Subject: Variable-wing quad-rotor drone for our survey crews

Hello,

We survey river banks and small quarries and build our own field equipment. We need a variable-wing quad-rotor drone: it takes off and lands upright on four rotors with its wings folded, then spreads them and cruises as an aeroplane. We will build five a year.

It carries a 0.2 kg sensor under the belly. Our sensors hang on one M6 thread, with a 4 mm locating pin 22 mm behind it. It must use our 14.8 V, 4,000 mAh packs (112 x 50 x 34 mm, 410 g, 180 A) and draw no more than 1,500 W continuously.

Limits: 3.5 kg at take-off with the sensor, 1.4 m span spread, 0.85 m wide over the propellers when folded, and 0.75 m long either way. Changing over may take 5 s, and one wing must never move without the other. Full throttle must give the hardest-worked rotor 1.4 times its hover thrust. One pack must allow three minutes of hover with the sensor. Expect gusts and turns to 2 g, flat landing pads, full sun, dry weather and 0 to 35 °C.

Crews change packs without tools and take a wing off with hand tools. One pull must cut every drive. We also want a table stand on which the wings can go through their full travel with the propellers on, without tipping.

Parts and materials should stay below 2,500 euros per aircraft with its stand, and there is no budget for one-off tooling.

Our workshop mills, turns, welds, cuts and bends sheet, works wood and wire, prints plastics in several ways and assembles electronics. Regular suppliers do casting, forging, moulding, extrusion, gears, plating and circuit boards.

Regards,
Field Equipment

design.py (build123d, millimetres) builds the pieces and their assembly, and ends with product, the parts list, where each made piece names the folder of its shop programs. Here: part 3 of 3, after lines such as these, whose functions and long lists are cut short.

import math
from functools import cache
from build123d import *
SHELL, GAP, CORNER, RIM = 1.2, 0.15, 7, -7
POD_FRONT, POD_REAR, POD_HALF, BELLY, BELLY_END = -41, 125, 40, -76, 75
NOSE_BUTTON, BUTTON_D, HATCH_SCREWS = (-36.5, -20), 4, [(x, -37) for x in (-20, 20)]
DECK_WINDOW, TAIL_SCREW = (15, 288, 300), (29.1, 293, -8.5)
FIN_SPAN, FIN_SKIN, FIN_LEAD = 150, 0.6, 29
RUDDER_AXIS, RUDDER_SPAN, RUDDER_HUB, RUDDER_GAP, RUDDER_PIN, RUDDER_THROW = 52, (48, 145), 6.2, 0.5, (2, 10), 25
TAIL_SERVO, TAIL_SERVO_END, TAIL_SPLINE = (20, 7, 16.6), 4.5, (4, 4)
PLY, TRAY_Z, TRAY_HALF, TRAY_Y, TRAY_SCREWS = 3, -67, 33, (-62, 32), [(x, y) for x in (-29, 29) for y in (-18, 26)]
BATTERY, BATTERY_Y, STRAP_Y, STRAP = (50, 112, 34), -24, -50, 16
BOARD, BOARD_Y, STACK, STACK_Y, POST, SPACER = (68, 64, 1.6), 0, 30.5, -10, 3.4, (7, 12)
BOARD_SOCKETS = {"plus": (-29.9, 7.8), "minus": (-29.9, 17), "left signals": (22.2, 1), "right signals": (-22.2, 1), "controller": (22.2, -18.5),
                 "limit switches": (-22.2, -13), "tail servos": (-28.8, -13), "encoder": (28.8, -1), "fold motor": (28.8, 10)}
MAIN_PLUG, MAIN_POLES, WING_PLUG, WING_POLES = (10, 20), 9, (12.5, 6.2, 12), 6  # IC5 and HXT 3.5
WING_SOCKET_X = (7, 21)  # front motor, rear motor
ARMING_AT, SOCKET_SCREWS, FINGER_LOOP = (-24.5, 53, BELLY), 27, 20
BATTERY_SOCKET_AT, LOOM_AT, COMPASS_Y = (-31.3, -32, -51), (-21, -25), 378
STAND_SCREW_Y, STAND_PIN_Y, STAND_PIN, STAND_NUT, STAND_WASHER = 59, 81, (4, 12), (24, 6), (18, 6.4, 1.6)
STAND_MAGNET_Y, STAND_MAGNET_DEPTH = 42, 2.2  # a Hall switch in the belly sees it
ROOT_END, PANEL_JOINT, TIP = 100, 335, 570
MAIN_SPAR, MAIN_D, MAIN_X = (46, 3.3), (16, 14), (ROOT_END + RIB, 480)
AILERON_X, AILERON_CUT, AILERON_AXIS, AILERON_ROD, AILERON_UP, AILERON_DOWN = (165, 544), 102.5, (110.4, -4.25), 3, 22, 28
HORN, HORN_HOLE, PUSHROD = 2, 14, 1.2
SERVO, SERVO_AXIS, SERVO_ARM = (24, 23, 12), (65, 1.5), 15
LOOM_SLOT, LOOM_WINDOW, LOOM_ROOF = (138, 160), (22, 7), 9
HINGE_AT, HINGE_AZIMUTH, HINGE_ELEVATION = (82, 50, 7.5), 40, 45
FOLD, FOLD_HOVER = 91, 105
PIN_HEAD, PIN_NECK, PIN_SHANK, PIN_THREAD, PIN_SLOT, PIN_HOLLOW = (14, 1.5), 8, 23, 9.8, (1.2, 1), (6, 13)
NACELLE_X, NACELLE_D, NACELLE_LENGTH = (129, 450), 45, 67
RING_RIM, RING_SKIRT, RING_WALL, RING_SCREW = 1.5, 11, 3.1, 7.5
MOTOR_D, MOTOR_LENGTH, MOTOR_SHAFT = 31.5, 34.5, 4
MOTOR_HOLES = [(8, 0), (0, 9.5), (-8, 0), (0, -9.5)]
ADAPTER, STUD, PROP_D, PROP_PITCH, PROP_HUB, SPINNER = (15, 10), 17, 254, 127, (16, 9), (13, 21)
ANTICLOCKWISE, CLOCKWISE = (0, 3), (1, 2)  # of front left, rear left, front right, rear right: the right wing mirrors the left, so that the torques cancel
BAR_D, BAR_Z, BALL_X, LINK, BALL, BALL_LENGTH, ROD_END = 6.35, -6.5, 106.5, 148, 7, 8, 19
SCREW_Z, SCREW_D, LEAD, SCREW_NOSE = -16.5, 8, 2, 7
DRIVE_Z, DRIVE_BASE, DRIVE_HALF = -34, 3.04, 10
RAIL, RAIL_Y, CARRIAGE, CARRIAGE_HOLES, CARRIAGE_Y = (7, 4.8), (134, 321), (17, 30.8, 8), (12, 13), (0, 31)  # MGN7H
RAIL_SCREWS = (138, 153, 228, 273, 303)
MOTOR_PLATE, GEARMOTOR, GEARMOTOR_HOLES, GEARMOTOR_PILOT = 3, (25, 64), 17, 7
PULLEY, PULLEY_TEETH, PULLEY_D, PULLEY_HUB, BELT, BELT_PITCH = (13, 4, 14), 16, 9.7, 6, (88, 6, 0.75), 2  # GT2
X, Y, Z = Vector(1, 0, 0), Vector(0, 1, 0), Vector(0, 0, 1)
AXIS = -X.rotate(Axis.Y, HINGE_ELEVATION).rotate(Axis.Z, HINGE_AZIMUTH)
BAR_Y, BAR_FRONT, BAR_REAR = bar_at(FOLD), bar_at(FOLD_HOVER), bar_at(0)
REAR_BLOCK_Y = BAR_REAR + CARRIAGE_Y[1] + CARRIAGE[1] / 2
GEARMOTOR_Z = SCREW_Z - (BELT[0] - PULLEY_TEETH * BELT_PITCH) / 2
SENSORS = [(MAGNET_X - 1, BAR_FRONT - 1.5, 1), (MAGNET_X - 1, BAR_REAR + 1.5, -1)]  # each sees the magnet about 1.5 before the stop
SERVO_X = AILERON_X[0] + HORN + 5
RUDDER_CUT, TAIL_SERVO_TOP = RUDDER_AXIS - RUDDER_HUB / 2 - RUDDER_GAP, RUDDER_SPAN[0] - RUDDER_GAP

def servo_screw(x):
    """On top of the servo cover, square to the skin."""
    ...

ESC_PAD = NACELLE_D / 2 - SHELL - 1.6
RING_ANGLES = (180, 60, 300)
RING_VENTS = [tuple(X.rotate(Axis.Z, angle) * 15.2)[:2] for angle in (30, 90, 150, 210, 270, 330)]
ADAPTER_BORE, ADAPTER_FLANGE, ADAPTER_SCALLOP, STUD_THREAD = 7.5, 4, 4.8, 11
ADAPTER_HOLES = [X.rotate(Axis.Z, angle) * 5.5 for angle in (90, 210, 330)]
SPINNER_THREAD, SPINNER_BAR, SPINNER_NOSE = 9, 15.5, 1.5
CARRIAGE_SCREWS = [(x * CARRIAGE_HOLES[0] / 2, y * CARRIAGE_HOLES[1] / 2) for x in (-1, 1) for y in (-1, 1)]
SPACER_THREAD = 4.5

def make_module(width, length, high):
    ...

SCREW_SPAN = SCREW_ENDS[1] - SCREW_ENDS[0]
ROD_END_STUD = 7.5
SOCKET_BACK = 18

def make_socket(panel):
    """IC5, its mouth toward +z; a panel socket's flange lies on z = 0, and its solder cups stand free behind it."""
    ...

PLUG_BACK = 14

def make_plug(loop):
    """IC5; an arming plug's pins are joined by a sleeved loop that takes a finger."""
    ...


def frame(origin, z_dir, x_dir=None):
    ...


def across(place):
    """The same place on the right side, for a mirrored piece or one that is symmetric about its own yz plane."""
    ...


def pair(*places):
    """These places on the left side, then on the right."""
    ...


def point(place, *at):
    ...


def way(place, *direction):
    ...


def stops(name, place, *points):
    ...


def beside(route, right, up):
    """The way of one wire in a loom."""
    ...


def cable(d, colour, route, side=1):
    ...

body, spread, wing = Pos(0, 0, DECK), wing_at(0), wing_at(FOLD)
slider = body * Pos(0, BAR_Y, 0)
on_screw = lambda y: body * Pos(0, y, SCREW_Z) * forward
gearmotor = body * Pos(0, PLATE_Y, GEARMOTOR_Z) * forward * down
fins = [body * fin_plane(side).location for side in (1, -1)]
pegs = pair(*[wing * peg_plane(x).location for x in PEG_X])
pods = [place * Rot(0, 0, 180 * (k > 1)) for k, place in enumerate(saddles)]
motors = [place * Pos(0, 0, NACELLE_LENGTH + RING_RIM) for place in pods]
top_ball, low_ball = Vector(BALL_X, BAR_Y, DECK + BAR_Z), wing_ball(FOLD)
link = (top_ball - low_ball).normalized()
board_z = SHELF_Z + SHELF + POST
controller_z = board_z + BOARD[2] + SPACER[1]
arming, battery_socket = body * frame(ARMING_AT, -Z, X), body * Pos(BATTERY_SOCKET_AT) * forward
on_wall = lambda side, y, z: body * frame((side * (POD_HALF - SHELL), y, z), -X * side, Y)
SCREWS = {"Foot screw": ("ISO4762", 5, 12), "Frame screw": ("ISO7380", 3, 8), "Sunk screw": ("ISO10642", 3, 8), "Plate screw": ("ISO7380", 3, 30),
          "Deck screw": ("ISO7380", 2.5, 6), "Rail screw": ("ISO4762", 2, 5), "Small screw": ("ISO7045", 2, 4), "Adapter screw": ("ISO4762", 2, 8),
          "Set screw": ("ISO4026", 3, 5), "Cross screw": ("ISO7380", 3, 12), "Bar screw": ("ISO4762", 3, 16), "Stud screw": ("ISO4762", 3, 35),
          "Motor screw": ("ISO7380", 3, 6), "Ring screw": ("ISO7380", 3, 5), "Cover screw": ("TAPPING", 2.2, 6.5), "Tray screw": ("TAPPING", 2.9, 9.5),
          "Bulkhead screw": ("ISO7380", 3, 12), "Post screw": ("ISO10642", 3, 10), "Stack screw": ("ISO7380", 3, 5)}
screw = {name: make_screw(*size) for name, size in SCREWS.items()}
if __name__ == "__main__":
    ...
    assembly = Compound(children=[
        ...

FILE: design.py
        on_wall(-1, 36.5, -38) * make_module(21, 17, 9),  # Power module-1
        on_wall(-1, 17.5, -55) * make_module(41, 12, 7),  # Main fuse-1
        battery_socket * make_socket(False),  # Battery socket-1
        battery_socket * make_plug(False),  # Battery plug-1
        arming * make_socket(True),  # Arming socket-1
        arming * make_plug(True),  # Arming plug-1
        *[arming * Pos(0, s * SOCKET_SCREWS / 2, 2) * screw["Cover screw"] for s in (-1, 1)],  # Cover screw
        *[body * Pos(x, y, 0) * screw["Cover screw"] for x, y in HATCH_SCREWS],  # Cover screw
        *[place * screw["Tray screw"] for place in pair(body * frame(TAIL_SCREW, X, Y))],  # Tray screw
    ])

    def n(name, *numbers):
        return [f"{name}-{k}" for k in numbers]

    def nth(name, k, each, start=0):
        """The k-th set of copies, counted from 0."""
        return n(name, *range(start + k * each + 1, start + (k + 1) * each + 1))

    def put(copies, toward=None, travel=40):
        copies = [copies] if isinstance(copies, str) else copies
        return {"put": copies, "from": list(toward), "travel": travel} if toward else {"put": copies}

    def thread(d, pitch, start, end, male=False, **hand):
        return {"male": male, "d": d, "pitch": pitch, "from": list(start), "to": list(end), **hand}

    def made(name, material, finish, **more):
        return {name: {"folder": name.lower().replace(" ", "_"), "material": material, "finish": finish, **more}}

    def bought(name, what, finish, material, grams, **more):
        return {name: {"bought": what, "finish": finish, "material": material, "grams": grams, **more}}

    BLACK, CARBON, ALLOY = "#17181c paint", "#2b2c30 paint", "aluminium 6061-T6"
    OUTRUNNER = "brushless outrunner motor 31.5 mm, 1000 rpm/V, 14.8 V 300 W"
    FRONT_OUTRUNNER, TAIL_SERVO_NAME = "brushless outrunner motor 31.5 mm, 1100 rpm/V, 14.8 V 450 W", "metal-gear wing servo 7 mm, 6 g, 5 V, 0.12 N m"
    GEARED = "DC gear motor 25 mm, 9.7:1, 12 V 1000 rpm 0.09 N m, with encoder"
    SERVO_NAME, BEARING_NAME = "metal-gear servo 12 g, 5 V, 0.3 N m", "flanged ball bearing F686ZZ 6 x 13 x 5"
    LEAD_NAME, GUIDE, ROD_END_NAME = "lead screw Tr8x2 with turned ends and brass flange nut", "linear guide MGN7H with two carriages", "ball rod end M3, 7 mm ball"
    base_threads = [thread(3, 0.5, (*at, 0), (*at, 5)) for at in MOTOR_HOLES]
    bell_threads = [thread(2, 0.4, at + Z * MOTOR_LENGTH, at + Z * (MOTOR_LENGTH - 4.5)) for at in ADAPTER_HOLES]
    pieces = {
        **made("Stand base", "mild steel S235", "#25262a paint"), **made("Stand upright", ALLOY, "aluminium"),
        **{k: v for name in ("Pod", "Hatch", "Spar cover", "Boom", "Tail") for k, v in made(name, "ASA", BLACK).items()},
        **made("Nose", "resin", BLACK), **made("Fin", "resin", BLACK), **made("Ruddervator", "resin", BLACK),
        **{k: v for name in ("Aileron", "Aileron horn", "Saddle", "Nacelle tube") for k, v in made(name, "ASA", CARBON).items()},
        **{k: v for name in ("Wing root", "Inner panel", "Outer panel", "Servo cover") for side in "LR" for k, v in made(f"{name} {side}", "ASA", CARBON).items()},
        **{k: v for side in "LR" for k, v in made(f"Stub {side}", "ASA", "#f8d400 plastic").items()},
        **{k: v for name in ("Knuckle", "Wing fitting") for side in "LR" for k, v in made(f"{name} {side}", "aluminium 7075-T6", "aluminium").items()},
        **{k: v for name in ("Front block", "Rear block", "Motor plate", "Slider", "Motor ring") for k, v in made(name, ALLOY, "aluminium").items()},
        **made("Battery tray", "plywood", "plywood"), **made("Avionics tray", "ASA", "grey plastic"),
        **made("Drive base", "aluminium 5052-H32", "aluminium"), **made("Crossbar", "alloy steel 42CrMo4", "zinc steel"),
        **made("Link rod", ALLOY, "#18181a paint"), **made("Link post", "aluminium 7075-T6", "#18181a paint"), **made("Landing peg", "resin", "white plastic"),
        **made("Hinge pin", "alloy steel 42CrMo4", "blackened steel", threads=[thread(6, 1, (0, 0, PIN_SHANK), (0, 0, PIN_SHANK + PIN_THREAD), True)]),
        **made("Pushrod", "spring steel", "steel"),
        **made("Prop adapter", "aluminium 7075-T6", "aluminium", threads=[thread(6, 1, (0, 0, ADAPTER[1] + STUD - STUD_THREAD), (0, 0, ADAPTER[1] + STUD), True)]),
        **made("Spinner", ALLOY, "aluminium", threads=[thread(6, 1, (0, 0, 0), (0, 0, SPINNER_THREAD))]),
        **made("Prop adapter LH", "aluminium 7075-T6", "aluminium", threads=[thread(6, 1, (0, 0, ADAPTER[1] + STUD - STUD_THREAD), (0, 0, ADAPTER[1] + STUD), True, left=True)]),
        **made("Spinner LH", ALLOY, "aluminium", threads=[thread(6, 1, (0, 0, 0), (0, 0, SPINNER_THREAD), left=True)]),
        **made("Power board", "FR4", "green"),
        **{name: {"bought": f"{kind} {'' if kind == 'TAPPING' else 'M'}{d}x{length}", "finish": "stainless steel"} for name, (kind, d, length) in SCREWS.items()},
        "Locknut M3": {"bought": "ISO10511 M3"}, "Locknut M5": {"bought": "ISO7040 M5"}, "Locknut M6": {"bought": "ISO7040 M6"}, "Washer M6": {"bought": "ISO7089 M6"},
        "Stand screw": {"bought": "ISO4017 M6x30"}, "Stand pin": {"bought": "ISO2338 4x12"}, "Ruddervator pin": {"bought": "ISO2338 2x10"}, "Magnet": {"bought": "MAGNET 3x2"},
        **bought("Stand nut", "flat knurled thumb nut M6, 24 x 6", "aluminium", "aluminium", 6, threads=[thread(6, 1, (0, 0, 0), (0, 0, STAND_NUT[1]))]),
        **bought("Stand washer", "large washer M6, 18 x 1.6", "stainless steel", "stainless steel", 2.8),
        **bought("Snap button", "leaf snap button 4 mm", "stainless steel", "stainless spring steel 301", 0.8, flexible=True),
        **bought("Ballast", "square steel bar 16 x 16, 20 long", "steel", "steel", 40),
        **bought("Hinge bush", "flanged plain bush 10 x 12 x 12, steel-backed PTFE", "steel", "steel", 4.4),
        **bought("Thrust washer", "thrust washer 10 x 16 x 1, steel-backed PTFE", "steel", "steel", 1),
        **bought("Pushrod keeper", "push-on retaining clip for 1.2 mm wire", "black plastic", "PA6", 0.05),
        **bought("Peg rod", "carbon rod 3", "black plastic", "carbon fibre", 0.7),
        **bought("Pulley", "timing pulley GT2, 16 teeth, bore 4", "aluminium", "aluminium", 3.5, threads=[thread(3, 0.5, (0, PULLEY[0] / 2, PULLEY_HUB / 2), (0, 1.5, PULLEY_HUB / 2))]),
        **bought("Belt", "timing belt GT2, 88 x 6", "black rubber", "rubber", 0.7),
        **bought("Bearing outer", BEARING_NAME, "steel", "steel", 2), **bought("Bearing inner", BEARING_NAME, "steel", "steel", 1),
        **bought("Carry-through", "woven square carbon tube 12 x 12 x 1", "black plastic", "carbon fibre", 17),
        **bought("Main spar", "carbon tube 16 x 14", "black plastic", "carbon fibre", 28),
        **bought("Rear spar", "carbon tube 8 x 6", "black plastic", "carbon fibre", 12),
        **bought("Aileron rod", "carbon rod 3", "black plastic", "carbon fibre", 4),
        **bought("Motor stator", OUTRUNNER, "#101012 paint", "aluminium", 48, threads=base_threads),
        **bought("Motor rotor", OUTRUNNER, "#101012 paint", "steel", 32, threads=bell_threads),
        **bought("Front motor stator", FRONT_OUTRUNNER, "#101012 paint", "aluminium", 63, threads=base_threads),
        **bought("Front motor rotor", FRONT_OUTRUNNER, "#101012 paint", "steel", 37, threads=bell_threads),
        **bought("Propeller CCW", "propeller 10 x 5, anticlockwise", "#b9bcb8 plastic", "PA6-GF30", 14),
        **bought("Propeller CW", "propeller 10 x 5, clockwise", "#b9bcb8 plastic", "PA6-GF30", 14),
        **bought("Speed controller", "brushless speed controller 50 A, 2 to 4 cells, with bullet plugs", "blue plastic", "FR4", 12),
        **bought("Green light", "LED navigation light 5 V 0.1 W, green", "#c5d640 plastic", "PC", 0.5),
        **bought("Red light", "LED navigation light 5 V 0.1 W, red", "#c0281e plastic", "PC", 0.5),
        **bought("Servo", SERVO_NAME, "blue plastic", "ABS", 11), **bought("Servo arm", SERVO_NAME, "black plastic", "PA6", 1),
        **bought("Tail servo", TAIL_SERVO_NAME, "black plastic", "ABS", 5.5), **bought("Tail servo shaft", TAIL_SERVO_NAME, "steel", "steel", 0.5),
        **bought("Gearmotor", GEARED, "steel", "steel", 92, threads=[thread(3, 0.5, (s * GEARMOTOR_HOLES / 2, 0, 0), (s * GEARMOTOR_HOLES / 2, 0, -6)) for s in (-1, 1)]),
        **bought("Gearmotor shaft", GEARED, "steel", "steel", 2),
        **bought("Lead screw", LEAD_NAME, "stainless steel", "stainless steel", 66,
                 threads=[thread(5, 0.8, (0, 0, -0.5), (0, 0, SCREW_NOSE), True), thread(5, 0.8, (0, 0, 0.5 - SCREW_SPAN), (0, 0, -SCREW_SPAN - SCREW_NOSE), True)]),
        **bought("Lead nut", LEAD_NAME, "brass", "brass", 8),
        **bought("Rail", GUIDE, "steel", "steel", 41),
        **bought("Carriage", GUIDE, "steel", "steel", 13, threads=[thread(2, 0.4, (x, y, CARRIAGE[2]), (x, y, CARRIAGE[2] - 2.8)) for x, y in CARRIAGE_SCREWS]),
        **bought("Limit switch", "Hall-effect limit switch 5 V", "black plastic", "FR4", 1),
        **bought("Rod end", ROD_END_NAME, "black plastic", "PA6-GF30", 1.5, threads=[thread(3, 0.5, (0, ROD_END, 0), (0, ROD_END + ROD_END_STUD, 0), True)]),
        **bought("Rod end ball", ROD_END_NAME, "steel", "steel", 1),
        **bought("Battery", "lithium-polymer pack 4S 14.8 V 4000 mAh 45C", "#3a5f9a plastic", "lithium-polymer", 410),
        **bought("Battery strap", "hook-and-loop battery strap 16 x 250", "red fabric", "fabric", 3, flexible=True),
        **bought("Damping spacer", f"rubber bobbin mount {SPACER[0]} x {SPACER[1]}, M3 female at both ends", "black rubber", "rubber", 1,
                 threads=[thread(3, 0.5, (0, 0, 0), (0, 0, SPACER_THREAD)), thread(3, 0.5, (0, 0, SPACER[1]), (0, 0, SPACER[1] - SPACER_THREAD))]),
        **bought("Flight controller", "flight controller 30.5 x 30.5, 5 V 1.5 W, with gyros, accelerometers and barometer", "black plastic", "FR4", 9),
        **bought("Satellite receiver", "GNSS receiver 5 V", "white plastic", "FR4", 9), **bought("Compass", "three-axis compass module 5 V", "black plastic", "FR4", 1.5),
        **bought("Radio receiver", "radio control receiver 2.4 GHz 5 V", "black plastic", "FR4", 2),
        **bought("Telemetry radio", "telemetry radio 915 MHz 5 V", "black plastic", "FR4", 6),
        **bought("Power module", "voltage and current sensor module 200 A, with a 5 V 3 A regulator", "black plastic", "FR4", 15),
        **bought("Main fuse", "MIDI fuse 125 A 32 V, sleeved", "black plastic", "PA6", 4),
        **bought("Battery socket", "IC5 cable socket 150 A", "orange plastic", "PA6", 7),
        **bought("Battery plug", "IC5 cable plug 150 A", "orange plastic", "PA6", 7),
        **bought("Arming socket", "IC5 panel socket 150 A", "black plastic", "PA6", 8),
        **bought("Arming plug", "IC5 arming plug 150 A, with finger loop", "red plastic", "PA6", 12),
        **bought("Wing socket", "two-pole bullet socket HXT 3.5, 60 A", "red plastic", "brass", 2),
        **bought("Wing plug", "two-pole bullet plug HXT 3.5, 60 A", "red plastic", "PA6", 2),
    }

    bodies = {
        "frame": ["Stand base-1"],
        "slider": ["Slider-1", *n("Carriage", 1, 2), "Crossbar-1", "Magnet-1", "Lead nut-1", *nth("Small screw", 0, 8), *n("Frame screw", 1, 2), *n("Rod end ball", 1, 3), *n("Bar screw", 1, 2)],
        "lead screw": ["Lead screw-1", "Pulley-1", "Set screw-1", *n("Locknut M5", 1, 2), *n("Bearing inner", 1, 2)],
        "fold motor": ["Gearmotor shaft-1", "Pulley-2", "Set screw-2"],
    }

    joins = [["Crossbar-1", "Slider-1", "glue"], ["Magnet-1", "Slider-1", "glue"], ["Fin-1", "Tail-1", "glue"], ["Fin-2", "Tail-1", "glue"],
             ["Carry-through-1", "Pod-1", "glue"], ["Battery socket-1", "Pod-1", "glue"], ["Stand screw-1", "Pod-1", "glue"], ["Stand pin-1", "Stand upright-1", "press"],
             ["Magnet-2", "Stand upright-1", "glue"], ["Limit switch-3", "Pod-1", "glue"], ["Ballast-1", "Nose-1", "glue"],
             *[[copy, *held] for copy in n("Snap button", 1, 2) for held in (("Nose-1", "glue"), ("Pod-1", "snap"))],
             ["Bearing outer-1", "Front block-1", "press"], ["Bearing outer-2", "Rear block-1", "press"], *[[copy, "Power board-1", "solder"] for copy in nth("Wing socket", 0, 4)],
             # Held by adhesive film of 0.1, which keeps it clear of the pulley under it
             ["Satellite receiver-1", "Spar cover-1", "glue"],
             # Held by foam tape
             ["Compass-1", "Tail-1", "glue"],
             *[[m, "Pod-1", "glue"] for m in ("Radio receiver-1", "Telemetry radio-1", "Power module-1", "Main fuse-1")],
             # The plugs are held by their sprung contacts and the strap by hook and loop; all come off by hand
             ["Arming plug-1", "Arming socket-1", "press"], ["Battery plug-1", "Battery socket-1", "press"], *[[f"Wing plug-{k}", f"Wing socket-{k}", "press"] for k in (1, 2, 3, 4)],
             ["Battery strap-1", "Battery-1", "tie"], ["Battery strap-1", "Battery tray-1", "tie"]]
    joints = [
        {"name": "fold", "type": "slide", "on": "frame", "moves": "slider", "at": point(slider, 0, 0, DRIVE_Z + RAIL[1]), "axis": [0, 1, 0], "range": [math.ceil(100 * (BAR_FRONT - BAR_Y)) / 100, math.floor(100 * (BAR_REAR - BAR_Y)) / 100]},
        {"name": "lead screw", "type": "hinge", "on": "frame", "moves": "lead screw", "at": point(on_screw(REAR_BLOCK_Y)), "axis": [0, 1, 0]},
        {"name": "fold motor", "type": "hinge", "on": "frame", "moves": "fold motor", "at": point(gearmotor), "axis": [0, 1, 0]},
    ]
    # The screw takes 0.87 N mm for each newton. The bridge's 3 A limit gives 200 N, or 3.9 N m at each hinge; hover asks for 30 N, full throttle in flight for 180 N
    drives = [{"joint": "fold", "by": ["Gearmotor-1", "Gearmotor shaft-1"], "rated": 90, "peak": 200, "speed": 28}]
    loops = []

    up, fore, rear = [0, 0, 1], [0, -1, 0], [0, 1, 0]
    below = [0, 0, -1]
    # Screws and set screws that go into metal take thread locker, except those of the covers and the stand.
    # The thumb nut in the upright frees the aircraft from its stand; in flight the stand's screw carries the payload.
    # To change the pack, press both buttons and draw the nose off: strap and plug are then in the open.
    # A wing comes off by its hinge's locknut, its bar screw and its three plugs at the board, which pass through the stub one by one.
    order = [
        {"group": "stand", "steps": [put("Stand base-1"), put("Stand upright-1", up), put(n("Foot screw", 1, 2), below), put("Stand pin-1", up), put("Magnet-2", up)]},
        {"group": "pod", "steps": [put("Pod-1"), put("Stand washer-1", fore, 120), put("Stand screw-1", up, 90), put("Limit switch-3", up, 70),
                                   put("Arming socket-1", below), put(n("Cover screw", 21, 22), below)]},
        put("@stand"), put("Stand nut-1", [1, 0, 0]), put("@pod", up),
        {"group": "slider", "steps": [put("Slider-1"), put("Crossbar-1", [1, 0, 0], 130), put("Magnet-1", below)]},
        {"group": "fold motor", "steps": [put("Motor plate-1"), put(["Gearmotor-1", "Gearmotor shaft-1"], fore), put(n("Sunk screw", 3, 4), rear), put("Pulley-2", rear), put("Set screw-2", up)]},
        {"group": "fold drive", "steps": [
            put("Drive base-1"), put(["Rail-1", "Carriage-1"], up), put("Carriage-2", rear, 150), put(nth("Rail screw", 0, len(RAIL_SCREWS)), up), put(n("Limit switch", 1, 2), up), put(n("Small screw", 9, 10), up),
            put("@slider", up), put(nth("Small screw", 0, 8), up), put(["Lead screw-1", "Lead nut-1"], rear, 250), put(n("Frame screw", 1, 2), rear, 190),
            put("Front block-1", fore, 60), put(n("Frame screw", 3, 4), below), put("Rear block-1", rear), put(n("Sunk screw", 1, 2), below),
            put(["Bearing outer-1", "Bearing inner-1"], fore), put(["Bearing outer-2", "Bearing inner-2"], rear), put("Locknut M5-1", fore), put("Locknut M5-2", rear)]},
        put("@fold drive", rear), put(n("Bulkhead screw", 1, 2), fore, 180),
        put("Boom-1", rear, 240), put(n("Tray screw", 1, 2, 3, 4), fore, 180),
        put("Pulley-1", fore, 170), put("Set screw-1", up), put("@fold motor", fore, 180), {"put": ["Belt-1"], "in_place": "wound"}, put(n("Plate screw", 1, 2), fore, 180),
    ]
    for k, (side, place) in enumerate(zip("LR", fins), 1):
        name, span = f"ruddervator {side}", way(place, 0, 0, 1)
        blade, flap, case, shaft, pivot = (f"{piece}-{k}" for piece in ("Fin", "Ruddervator", "Tail servo", "Tail servo shaft", "Ruddervator pin"))
        bodies[name] = [flap, shaft]
        joins += [[flap, shaft, "glue"], [case, blade, "glue"], [pivot, blade, "glue"]]
        joints.append({"name": name, "type": "hinge", "on": "frame", "moves": name, "at": point(place, RUDDER_AXIS, 0, TAIL_SERVO_TOP), "axis": span, "range": [-RUDDER_THROW, RUDDER_THROW]})
        drives.append({"joint": name, "by": [case, shaft], "rated": 0.05, "peak": 0.12, "speed": 500})
        order.append({"group": name, "steps": [put([case, shaft]), put(flap, span)]})
        order.append({"group": f"fin {side}", "steps": [put(blade), put(f"@{name}", way(place, 0, 1, 0)), put(pivot, span)]})
    order += [
        {"group": "tail", "steps": [put("Tail-1"), put("Compass-1", fore, 110), *[put(f"@fin {side}", way(place, 0, 0, 1)) for side, place in zip("LR", fins)]]},
        put("@tail", rear, 70), put(n("Deck screw", 5, 6), up), put("Deck screw-7", below), put("Tray screw-13", [1, 0, 0], 20), put("Tray screw-14", [-1, 0, 0], 20),
        put("Battery tray-1", fore, 135), put(n("Tray screw", 5, 6, 7, 8), up, 90),
        put("Radio receiver-1", up), put("Telemetry radio-1", up, 70), put("Main fuse-1", up, 70), put("Power module-1", up, 70), put("Battery socket-1", fore),
        put("Carry-through-1", [1, 0, 0], 180),
    ]

    for k, (side, place, sign) in enumerate((("L", wing, 1), ("R", across(wing), -1))):
        one = lambda name: f"{name} {side}-1"
        own = lambda name: f"{name}-{k + 1}"
        at = lambda *p: point(place, sign * p[0], *p[1:])
        to = lambda *p: way(place, sign * p[0], *p[1:])
        outboard, axis, anti = to(1, 0, 0), to(*AXIS), to(*-AXIS)
        span = way(place, 1, 0, 0)
        pod_numbers = (2 * k, 2 * k + 1)
        lamp = lambda j: f"{'Red' if k else 'Green'} light-{j % 2 + 1}"
        wing_name = f"wing {side}"
        bodies[wing_name] = [
            *map(one, ("Wing fitting", "Wing root", "Inner panel", "Outer panel", "Servo cover")), *map(own, ("Main spar", "Rear spar", "Servo", "Link post", "Stud screw", "Locknut M3")),
            *map(own, ("Hinge bush", "Front motor stator", "Motor stator")), f"Rod end ball-{2 * k + 2}", *map(lamp, pod_numbers),
            *[copy for name in ("Saddle", "Nacelle tube", "Motor ring", "Speed controller", "Cover screw", "Landing peg", "Peg rod") for copy in nth(name, k, 2)],
            *nth("Motor screw", k, 8), *nth("Ring screw", k, 6), *nth("Cover screw", k, 8, 4)]
        bodies[f"link {side}"] = [own("Link rod"), *nth("Rod end", k, 2)]
        bodies[f"servo {side}"] = [own("Servo arm")]
        bodies[f"pushrod {side}"] = [own("Pushrod"), *nth("Pushrod keeper", k, 2)]
        bodies[f"aileron {side}"] = [own("Aileron rod"), own("Aileron horn"), *nth("Aileron", k, 2)]
        joins += [[a, b, "glue"] for a, b in (
            (one("Stub"), "Carry-through-1"), (one("Stub"), "Pod-1"), (one("Knuckle"), "Carry-through-1"),
            (one("Wing fitting"), one("Wing root")), (one("Wing fitting"), own("Main spar")), (one("Wing root"), one("Inner panel")),
            (own("Rear spar"), one("Wing root")), (own("Link post"), one("Wing root")), (one("Inner panel"), one("Outer panel")), (own("Servo"), one("Servo cover")),
            *[(own(spar), one(length)) for spar in ("Main spar", "Rear spar") for length in ("Inner panel", "Outer panel")],
            *zip(nth("Peg rod", k, 2), (one("Wing root"), one("Outer panel"))), *zip(nth("Landing peg", k, 2), nth("Peg rod", k, 2)),
            *zip(nth("Saddle", k, 2), (one("Inner panel"), one("Outer panel"))),
            *[(copy, own("Aileron rod")) for copy in (own("Aileron horn"), *nth("Aileron", k, 2))], (own("Aileron horn"), f"Aileron-{2 * k + 1}"), nth("Aileron", k, 2))]
        joins += [[own("Hinge bush"), one("Wing fitting"), "press"], *[[copy, own("Pushrod"), "clamp"] for copy in nth("Pushrod keeper", k, 2)]]
        horn_x = AILERON_X[0] + HORN / 2
        joints += [
            {"name": wing_name, "type": "hinge", "on": "frame", "moves": wing_name, "at": at(*HINGE_AT), "axis": axis if sign > 0 else anti, "range": [-FOLD, FOLD_HOVER - FOLD]},
            {"name": f"link {side}", "type": "ball", "on": "slider", "moves": f"link {side}", "at": [sign * BALL_X, top_ball.Y, top_ball.Z], "axis": [sign * link.X, link.Y, link.Z], "range": [-35, 35]},
            {"name": f"servo {side}", "type": "hinge", "on": wing_name, "moves": f"servo {side}", "at": at(SERVO_X, *SERVO_AXIS), "axis": span, "range": [-35, 27]},
            {"name": f"pushrod {side}", "type": "hinge", "on": f"servo {side}", "moves": f"pushrod {side}", "at": at(horn_x, SERVO_AXIS[0], SERVO_AXIS[1] + SERVO_ARM), "axis": span},
            {"name": f"aileron {side}", "type": "hinge", "on": wing_name, "moves": f"aileron {side}", "at": at(AILERON_X[0], *AILERON_AXIS), "axis": span, "range": [-AILERON_DOWN, AILERON_UP]},
        ]
        loops += [{"between": [f"link {side}", wing_name], "type": "ball", "at": [sign * low_ball.X, low_ball.Y, low_ball.Z], "axis": axis},
                  {"between": [f"pushrod {side}", f"aileron {side}"], "at": at(horn_x, AILERON_AXIS[0], HORN_HOLE), "axis": span}]
        drives.append({"joint": f"servo {side}", "by": [own("Servo"), own("Servo arm")], "rated": 0.15, "peak": 0.3, "speed": 400})

        power_steps = []
        for j, station in zip(pod_numbers, ("inner", "outer")):
            mine = lambda name: f"{name}-{j + 1}"
            name, propeller = f"{station} rotor {side}", f"Propeller {'CCW' if j in ANTICLOCKWISE else 'CW'}-{k + 1}"
            hub, nut = (f"{piece}{'' if 'CCW' in propeller else ' LH'}-{k + 1}" for piece in ("Prop adapter", "Spinner"))
            ahead, behind = way(pods[j], 0, 0, 1), way(pods[j], 0, 0, -1)
            out = lambda angle: way(pods[j] * Rot(0, 0, angle), 1, 0, 0)
            fixed, bell = (own(f"{'Front motor' if station == 'inner' else 'Motor'} {part}") for part in ("stator", "rotor"))
            bodies[name] = [bell, hub, nut, propeller, *nth("Adapter screw", j, 3)]
            joints.append({"name": name, "type": "hinge", "on": wing_name, "moves": name, "at": point(motors[j], 0, 0, 15), "axis": ahead if "CCW" in propeller else behind})
            # Front: 450 W turns the propeller at 11,500 rpm for 17 N; full throttle, for seconds, gives 13,000 rpm and 22 N at 44 A
            # Rear: 300 W turns it at 10,000 rpm for 13 N; full throttle gives 11,500 rpm and 17 N at 31 A
            rating = {"rated": 0.28, "peak": 0.37, "speed": 78000} if station == "inner" else {"rated": 0.21, "peak": 0.29, "speed": 69000}
            drives.append({"joint": name, "by": [fixed, bell], **rating})
            joins += [[mine("Speed controller"), mine("Nacelle tube"), "glue"], [lamp(j), mine("Motor ring"), "glue"]]
            order += [
                {"group": f"{station} motor {side}", "steps": [
                    put(mine("Motor ring")), put([fixed, bell], ahead), put(nth("Motor screw", j, 4), behind), put(lamp(j), ahead),
                    put(hub, ahead), put(nth("Adapter screw", j, 3), ahead), put(propeller, ahead), put(nut, ahead)]},
                {"group": f"{station} pod {side}", "steps": [
                    put(mine("Nacelle tube")), put(mine("Speed controller"), ahead, 60), put(f"@{station} motor {side}", ahead),
                    *[put(copy, out(angle)) for copy, angle in zip(nth("Ring screw", j, 3), RING_ANGLES)]]}]
            power_steps += [put(f"@{station} pod {side}", ahead),
                            *[put(copy, out(angle), 20) for copy, angle in zip(nth("Cover screw", j, 4, 4), (45, 135, 225, 315))]]
        order += [
            {"group": f"hinge {side}", "steps": [
                put(one("Wing fitting")), put(own("Hinge bush"), axis), put(own("Thrust washer"), anti),
                put(own("Hinge pin"), anti, 50), put(one("Knuckle"), axis), put(own("Washer M6"), axis), put(own("Locknut M6"), axis)]},
            {"group": f"aileron {side}", "steps": [put(own("Aileron rod")), put(f"Aileron-{2 * k + 1}", to(-1, 0, 0), 220), put(f"Aileron-{2 * k + 2}", outboard, 220), put(own("Aileron horn"), to(-1, 0, 0))]},
            {"group": f"servo {side}", "steps": [put(one("Servo cover")), put([own("Servo"), own("Servo arm")], to(0, 0, -1))]},
            {"group": f"link {side}", "steps": [put(own("Link rod")), put([f"Rod end-{2 * k + 1}", f"Rod end ball-{2 * k + 1}"], [sign * link.X, link.Y, link.Z]),
                                               put([f"Rod end-{2 * k + 2}", f"Rod end ball-{2 * k + 2}"], [-sign * link.X, -link.Y, -link.Z])]},
            {"group": wing_name, "steps": [
                put(one("Wing root")), put(f"@hinge {side}", outboard, 60), put(own("Rear spar"), outboard, 70), put(one("Inner panel"), outboard, 440),
                put(f"Saddle-{2 * k + 1}", outboard, 470), put(own("Main spar"), outboard, 440), put(f"@aileron {side}", outboard, 390),
                put(one("Outer panel"), outboard, 240), put(f"Saddle-{2 * k + 2}", outboard, 150),
                put(f"@servo {side}", to(0, 0, 1)), put(nth("Cover screw", k, 2), to(*servo_screw(0).z_dir)),
                put(own("Pushrod"), to(-1, 0, 0), 10), put(nth("Pushrod keeper", k, 2), outboard, 10),
                put(nth("Peg rod", k, 2), way(pegs[2 * k], 0, 0, 1), 60), put(nth("Landing peg", k, 2), way(pegs[2 * k], 0, 0, 1)), *power_steps,
                put(own("Link post"), axis, 30), put(f"@link {side}", axis, 30), put(own("Stud screw"), anti, 50), put(own("Locknut M3"), axis, 15)]},
            put(one("Stub"), [sign, 0, 0], 100), put(f"@{wing_name}", [sign, 0, 0], 60), put(own("Cross screw"), below, 20), put(own("Bar screw"), [sign, 0, 0], 20),
        ]

    order += [
        {"group": "power board", "steps": [put("Power board-1"), put(nth("Wing socket", 0, 4), up)]},
        {"group": "avionics", "steps": [put("Avionics tray-1"), put("@power board", up), put(nth("Damping spacer", 0, 4), up), put(nth("Post screw", 0, 4), below),
                                        put("Flight controller-1", up), put(nth("Stack screw", 0, 4), up)]},
        put("@avionics", up), put(n("Tray screw", 9, 10, 11, 12), up), {"put": nth("Wing plug", 0, 4), "path": [[0, 7.6, 0], [0, 0, 30]]},
        put("Hatch-1", up), put(n("Cover screw", 23, 24), up),
        put("Battery-1", fore, 140), {"put": ["Battery strap-1"], "in_place": "tied"}, put("Battery plug-1", fore),
        {"group": "nose", "steps": [put("Nose-1"), put("Ballast-1", rear, 80), put("Snap button-1", [-1, 0, 0], 10), put("Snap button-2", [1, 0, 0], 10)]},
        put("@nose", fore, 60),
        {"group": "spar cover", "steps": [put("Spar cover-1"), put("Satellite receiver-1", below)]},
        put("@spar cover", up), put(n("Deck screw", 1, 2, 3, 4), up), put("Arming plug-1", below, 25),
    ]

    # Supply. The pack gives 14.8 V and 180 A through its plug, the 125 A fuse, the arming plug and the power module to the board's
    # J1 and J2, in 10 AWG silicone wire; pulling the arming plug cuts every drive. Hover takes 44 A, the motors' rating 101 A, full throttle 150 A.
    #   14.8 V, 44 A to each front motor behind 50 A (F3, F4), and 31 A to each rear motor behind 40 A (F5, F6): a 60 A wing plug and a pair of
    #   14 or 16 AWG wires to each 50 A speed controller, where they plug in again; three phases from there to its motor
    #   14.8 V behind F1, 5 A: the bridge U2, limited to 3 A and a mean of 12 V, and J8, a two-core lead to the fold motor
    #   5 V, 5 A from U1 behind F2, 4 A; all four servos stalled take 3.4 A: J4 and J5, a seven-core lead into each wing, which branches to its servo,
    #   its speed controllers and their lights; J9, a lead to each tail servo; J3, the fold motor's encoder and, on from its plug, the switch in the belly; J7, a lead to each limit switch of the fold drive
    #   5 V, 3 A from the power module, for the flight controller alone and its leads to both radios, the satellite receiver and the compass;
    #   its ribbon to J6 carries only signals and ground. The compass lies in the tail, 200 from the nearest motor wire
    # The power module lies in the plus lead; its regulator and voltmeter return by a minus lead of 22 AWG, soldered into J2 beside the pack's
    # The pack is a bare flight pack: the fuse guards it against a short, and the flight controller lands on the power module's low-voltage reading.
    # It is taken out for a balancing charger; its balance lead is left out
    # The signal leads' plugs and the plugs in the nacelles are left out
    inside = lambda *points: stops("frame", body, *points)
    in_wing = lambda *points: stops("wing", wing, *points)
    socket = lambda name, high=4.2, y=0: (BOARD_SOCKETS[name][0], BOARD_SOCKETS[name][1] + y, board_z + BOARD[2] + high)
    pack_front, pack_top, port_z = BATTERY_Y - BATTERY[1] / 2, TRAY_Z + PLY + BATTERY[2], controller_z + 3.7
    pin = lambda y, pole: (BATTERY_SOCKET_AT[0], BATTERY_SOCKET_AT[1] + y, BATTERY_SOCKET_AT[2] + pole * MAIN_POLES / 2, *Y)
    cup = lambda pole: (ARMING_AT[0], ARMING_AT[1] + pole * MAIN_POLES / 2, ARMING_AT[2] + SOCKET_BACK)
    port = lambda x: (x, STACK_Y + 18, port_z, *Y)
    cables = [
        # The pack's leads arch over its edge, then turn aft; no bend is tighter than three diameters
        cable(5, "red", inside((12, pack_front + 10.5, pack_top), (-11.3, -69.5, -14.5, *-X), (-20, -69.5, -16.8), (-26.5, -69.5, -23.3), (-28.8, -69.5, -32, *-Z),
                               (-29.4, -66.4, -43.8), (-30.7, -57.8, -52.4), pin(-PLUG_BACK, -1))),
        cable(5, "black", inside((12, pack_front + 16, pack_top), (-12.8, -64, -11, *-X), (-21.6, -64, -13.3), (-28, -64, -19.8), (-30.3, -64, -28.5, *-Z),
                                 (-30.6, -61.6, -37.5), (-31, -55, -44.1), pin(-PLUG_BACK, 1))),
        cable(5, "red", inside(pin(SOCKET_BACK, -1), (-34.5, -3, -55))),
        cable(5, "red", inside((-34.5, 38, -54), cup(-1))),
        cable(5, "red", inside(cup(1), (-26.5, 56.5, -46), (-33, 47, -37))),
        cable(5, "red", inside((-35.5, 26, -38), (-34.5, 15, -32), socket("plus", -BOARD[2]))),
        cable(5, "black", inside(pin(SOCKET_BACK, 1)[:3], (-28.3, 6, -39), socket("minus", -BOARD[2]))),
        cable(1.6, "black", inside((-31.5, 26, -33, *-Y), socket("minus", -BOARD[2]))),
        cable(1, "grey", inside(socket("controller"), (21.5, STACK_Y - 6, port_z - 3), (18, STACK_Y - 4, port_z))),
        cable(1.6, "grey", inside((-36, 30, -29.5), (-36, 22, -17), (-33, 4, -10), (-27, -7, -5.5), (-18, STACK_Y, port_z))),
        cable(1.6, "grey", inside(port(0), (0, 91, port_z))),
        cable(1.6, "grey", inside((18, STACK_Y + 6, port_z, *X), (30, -2, -9), (36, 6, -22), (36, 20, -43.5))),
        cable(1.6, "grey", inside((18, STACK_Y + 3, port_z, *X), (30, -7, -9), (36, -7, -22), (36, -7, -41))),
        cable(2.4, "black", inside(socket("fold motor", 7), (31, 22, -11), (34, 37, -21), (27, 45, -40), (10, 45, GEARMOTOR_Z))),
        cable(2, "black", inside(socket("encoder"), (34.5, 12, -14), (35.5, 30, -24), (27, 41, -41), (10, 42, GEARMOTOR_Z))),
        cable(1.6, "black", inside((6, STAND_MAGNET_Y, GEARMOTOR_Z - 8), (6, STAND_MAGNET_Y, BELLY + SHELL + 6))),
    ]
    aft_loom = inside((-27, 22, -7), (-29, 55, -6), (-28, 82, -7), (-23.5, 101, -14), (LOOM_AT[0], 116, -23.5), (LOOM_AT[0], 127, LOOM_AT[1] - 0.5), (-21, 142, -28))
    boom_loom = aft_loom + inside((-21, 220, -28), (-20, 310, -28), (-17.5, 345, -22))
    to_fin = lambda place: stops("frame", place, (FIN_LEAD, 0, -2, *Z), (FIN_LEAD, 0, 24, *Z), (RUDDER_AXIS + TAIL_SERVO_END - TAIL_SERVO[0], 0, 34))
    for start, loom, offset, rest in (
            (socket("limit switches", y=-1), aft_loom, (1.7, -1.7), inside((-18.5, 150, -30), (SENSORS[0][0] - 2.5, SENSORS[0][1], -30))),
            (socket("limit switches", y=1), aft_loom, (1.7, 0), inside((-19, 220, -28), (-18.5, 262, -29), (SENSORS[1][0] - 2.5, SENSORS[1][1], -30))),
            (port(-6), boom_loom[1:], (1.7, 1.7), inside((-5, COMPASS_Y - 7, -4)))):
        cables.append(cable(1.6, "black", inside(start) + beside(loom, *offset) + rest))
    for side, place in zip((1, -1), fins):
        lead = inside(socket("tail servos", y=2 * side)) + beside(boom_loom, 0.6 * (side - 1), 0) + inside((4 * (side - 1), 410, -14), (4 * side, 455, -15)) + to_fin(place)
        cables += [cable(0.9, colour, beside(lead, 0, shift)) for colour, shift in (("black", -0.9), ("red", 0), ("white", 0.9))]

    # Each wing loom runs over the carry-through, along the stub and behind the hinge. Nothing holds it from its plugs to the slot under the main
    # spar: folding changes its way by 8, which its free bends in the pod and in the inner panel take up.
    wing_loom = [*inside((10, 63, -8), (11, 72, -8.2), (18, 82, -11.7), (29, 84, -18.5), (42, 81.8, -22.5)),
                 *stops("frame", spread, (5, 60.7, 4, *X), (34, 61.3, 3.5, *X), (50.3, 65.4, 4, 1, 0.05, -0.1)),
                 *in_wing((89, 79.2, -1.6, 0.7, 0.45, -0.55), (124, 80, -1.8, *X))]
    for side in (1, -1):
        def to_nacelle(x, place, lane):
            """Side by side under the main spar, then ahead of it."""
            slot = LOOM_SLOT[0] + place
            run = [(slot + 14, 22 - lane, -2, *X), (x - 16 + lane, 22 + lane, 0, *X)] if x > PANEL_JOINT else []
            return in_wing((slot + 1, 63, -5), (slot, MAIN_SPAR[0], -7.8, *-Y), *run, (x + lane, 4, 0, *-Y), (x - ESC_PAD + 7, -26, lane))

        for x, plug, d, wires in zip(NACELLE_X, WING_SOCKET_X, (3.4, 2.6), (((1.75, 1.45, 3, -3.5), (-1.75, 1.45, 6.5, 0)), ((2.55, -1.5, 14, -3), (-2.55, -1.5, 17, 0)))):
            for (right, high, slot, lane), pole in zip(wires, (1, -1)):
                lead = inside((plug + pole * WING_POLES / 2, BOARD_Y + BOARD[1] / 2 + WING_PLUG[2], board_z + BOARD[2] + WING_PLUG[1] / 2))
                cables.append(cable(d, "black", lead + beside(wing_loom, right, high) + to_nacelle(x, slot, lane), side))
            top = -NACELLE_LENGTH - RING_RIM
            for pad, (u, v), shift in ((4, RING_VENTS[2], 1.3), (0, RING_VENTS[2], -1.3), (-4, RING_VENTS[3], 0)):
                u, v = u + shift / 2, v + 0.87 * shift
                cables.append(cable(2.6, "black", in_wing((x - ESC_PAD + 4, -51, pad), (x + u, top + 4, v), (x + 0.9 * u, top - 1.6, 0.9 * v)), side))
            cables.append(cable(1, "white", in_wing((x - ESC_PAD + 4, -51, -5.5), (x - 8, -57, -12), (x - 0.5, top + 4, -16.5), (x, top, -17)), side))
        signals = inside(socket("left signals"), (21, 16, -9.5), (13, 44, -9.5)) + beside(wing_loom, 0, -1.05)
        cables.append(cable(2.6, "black", signals + in_wing((150, 79, -2.5), (SERVO_X, 79, -2)), side))
        cables += [cable(1.4, "black", signals[-1:] + to_nacelle(x, slot, 2.5), side) for x, slot in zip(NACELLE_X, (9.5, 19.5))]

    rotor_names = [j["name"] for j in joints if "rotor" in j["name"]]
    spin = lambda turns: {name: 360 * turns for name in rotor_names}
    # In hover each front rotor lifts 13.2 N, or 14.5 with the payload, which takes 79% of its motor's rated power; each rear rotor lifts 2.1 N.
    # Spread, the centre of mass lies at y = 60, over the stand's screw and 5.3% of the chord ahead of the neutral point.
    hover, spread_out = joints[0]["range"]
    product = {
        "name": "Variable-wing quad-rotor drone",
        "yearly": 5,
        "balances": True,
        "pieces": pieces,
        "bodies": bodies,
        "joins": joins,
        "joints": joints,
        "loops": loops,
        "couples": [{"follows": "lead screw", "drive": "fold", "ratio": -360 / LEAD, "between": ["Lead screw-1", "Lead nut-1"], "unit": True},
                    {"follows": "fold motor", "drive": "lead screw", "between": ["Pulley-2", "Pulley-1"], "belt": "Belt-1"}],
        "stops": [{"joint": "fold", "at": hover, "between": ["Slider-1", "Front block-1"]}, {"joint": "fold", "at": spread_out, "between": ["Carriage-2", "Rear block-1"]}],
        "drives": drives,
        "tools": [{"on": "Pod-1", "at": point(body, 0, STAND_SCREW_Y, BELLY), "payload_kg": 0.2}],
        "cables": cables,
        "order": order,
        "show": [
            {"move": {"fold": hover, **spin(3)}, "seconds": 1.2, "steady": True},
            {"move": {"fold": spread_out, **spin(9)}, "seconds": 2.5, "steady": True},
            {"move": {"servo L": 25, "servo R": -30, "ruddervator L": 20, "ruddervator R": -20, **spin(11)}, "seconds": 0.7, "steady": True},
            {"move": {"servo L": -30, "servo R": 25, "ruddervator L": -20, "ruddervator R": 20, **spin(13)}, "seconds": 0.7, "steady": True},
            {"move": {"servo L": 0, "servo R": 0, "ruddervator L": 0, "ruddervator R": 0, **spin(14)}, "seconds": 0.4, "steady": True},
            {"move": {"fold": 0, **spin(19)}, "seconds": 1.9, "steady": True},
        ],
        "spec": {"grams": 4530, "volts": 14.8, "watts": 1500,
                 "loads": [{"on": f"Motor ring-{k + 1}", "newtons": 17 if k % 2 else 22, "way": way(place, 0, 0, 1), "at": point(place)} for k, place in enumerate(motors)]},
    }
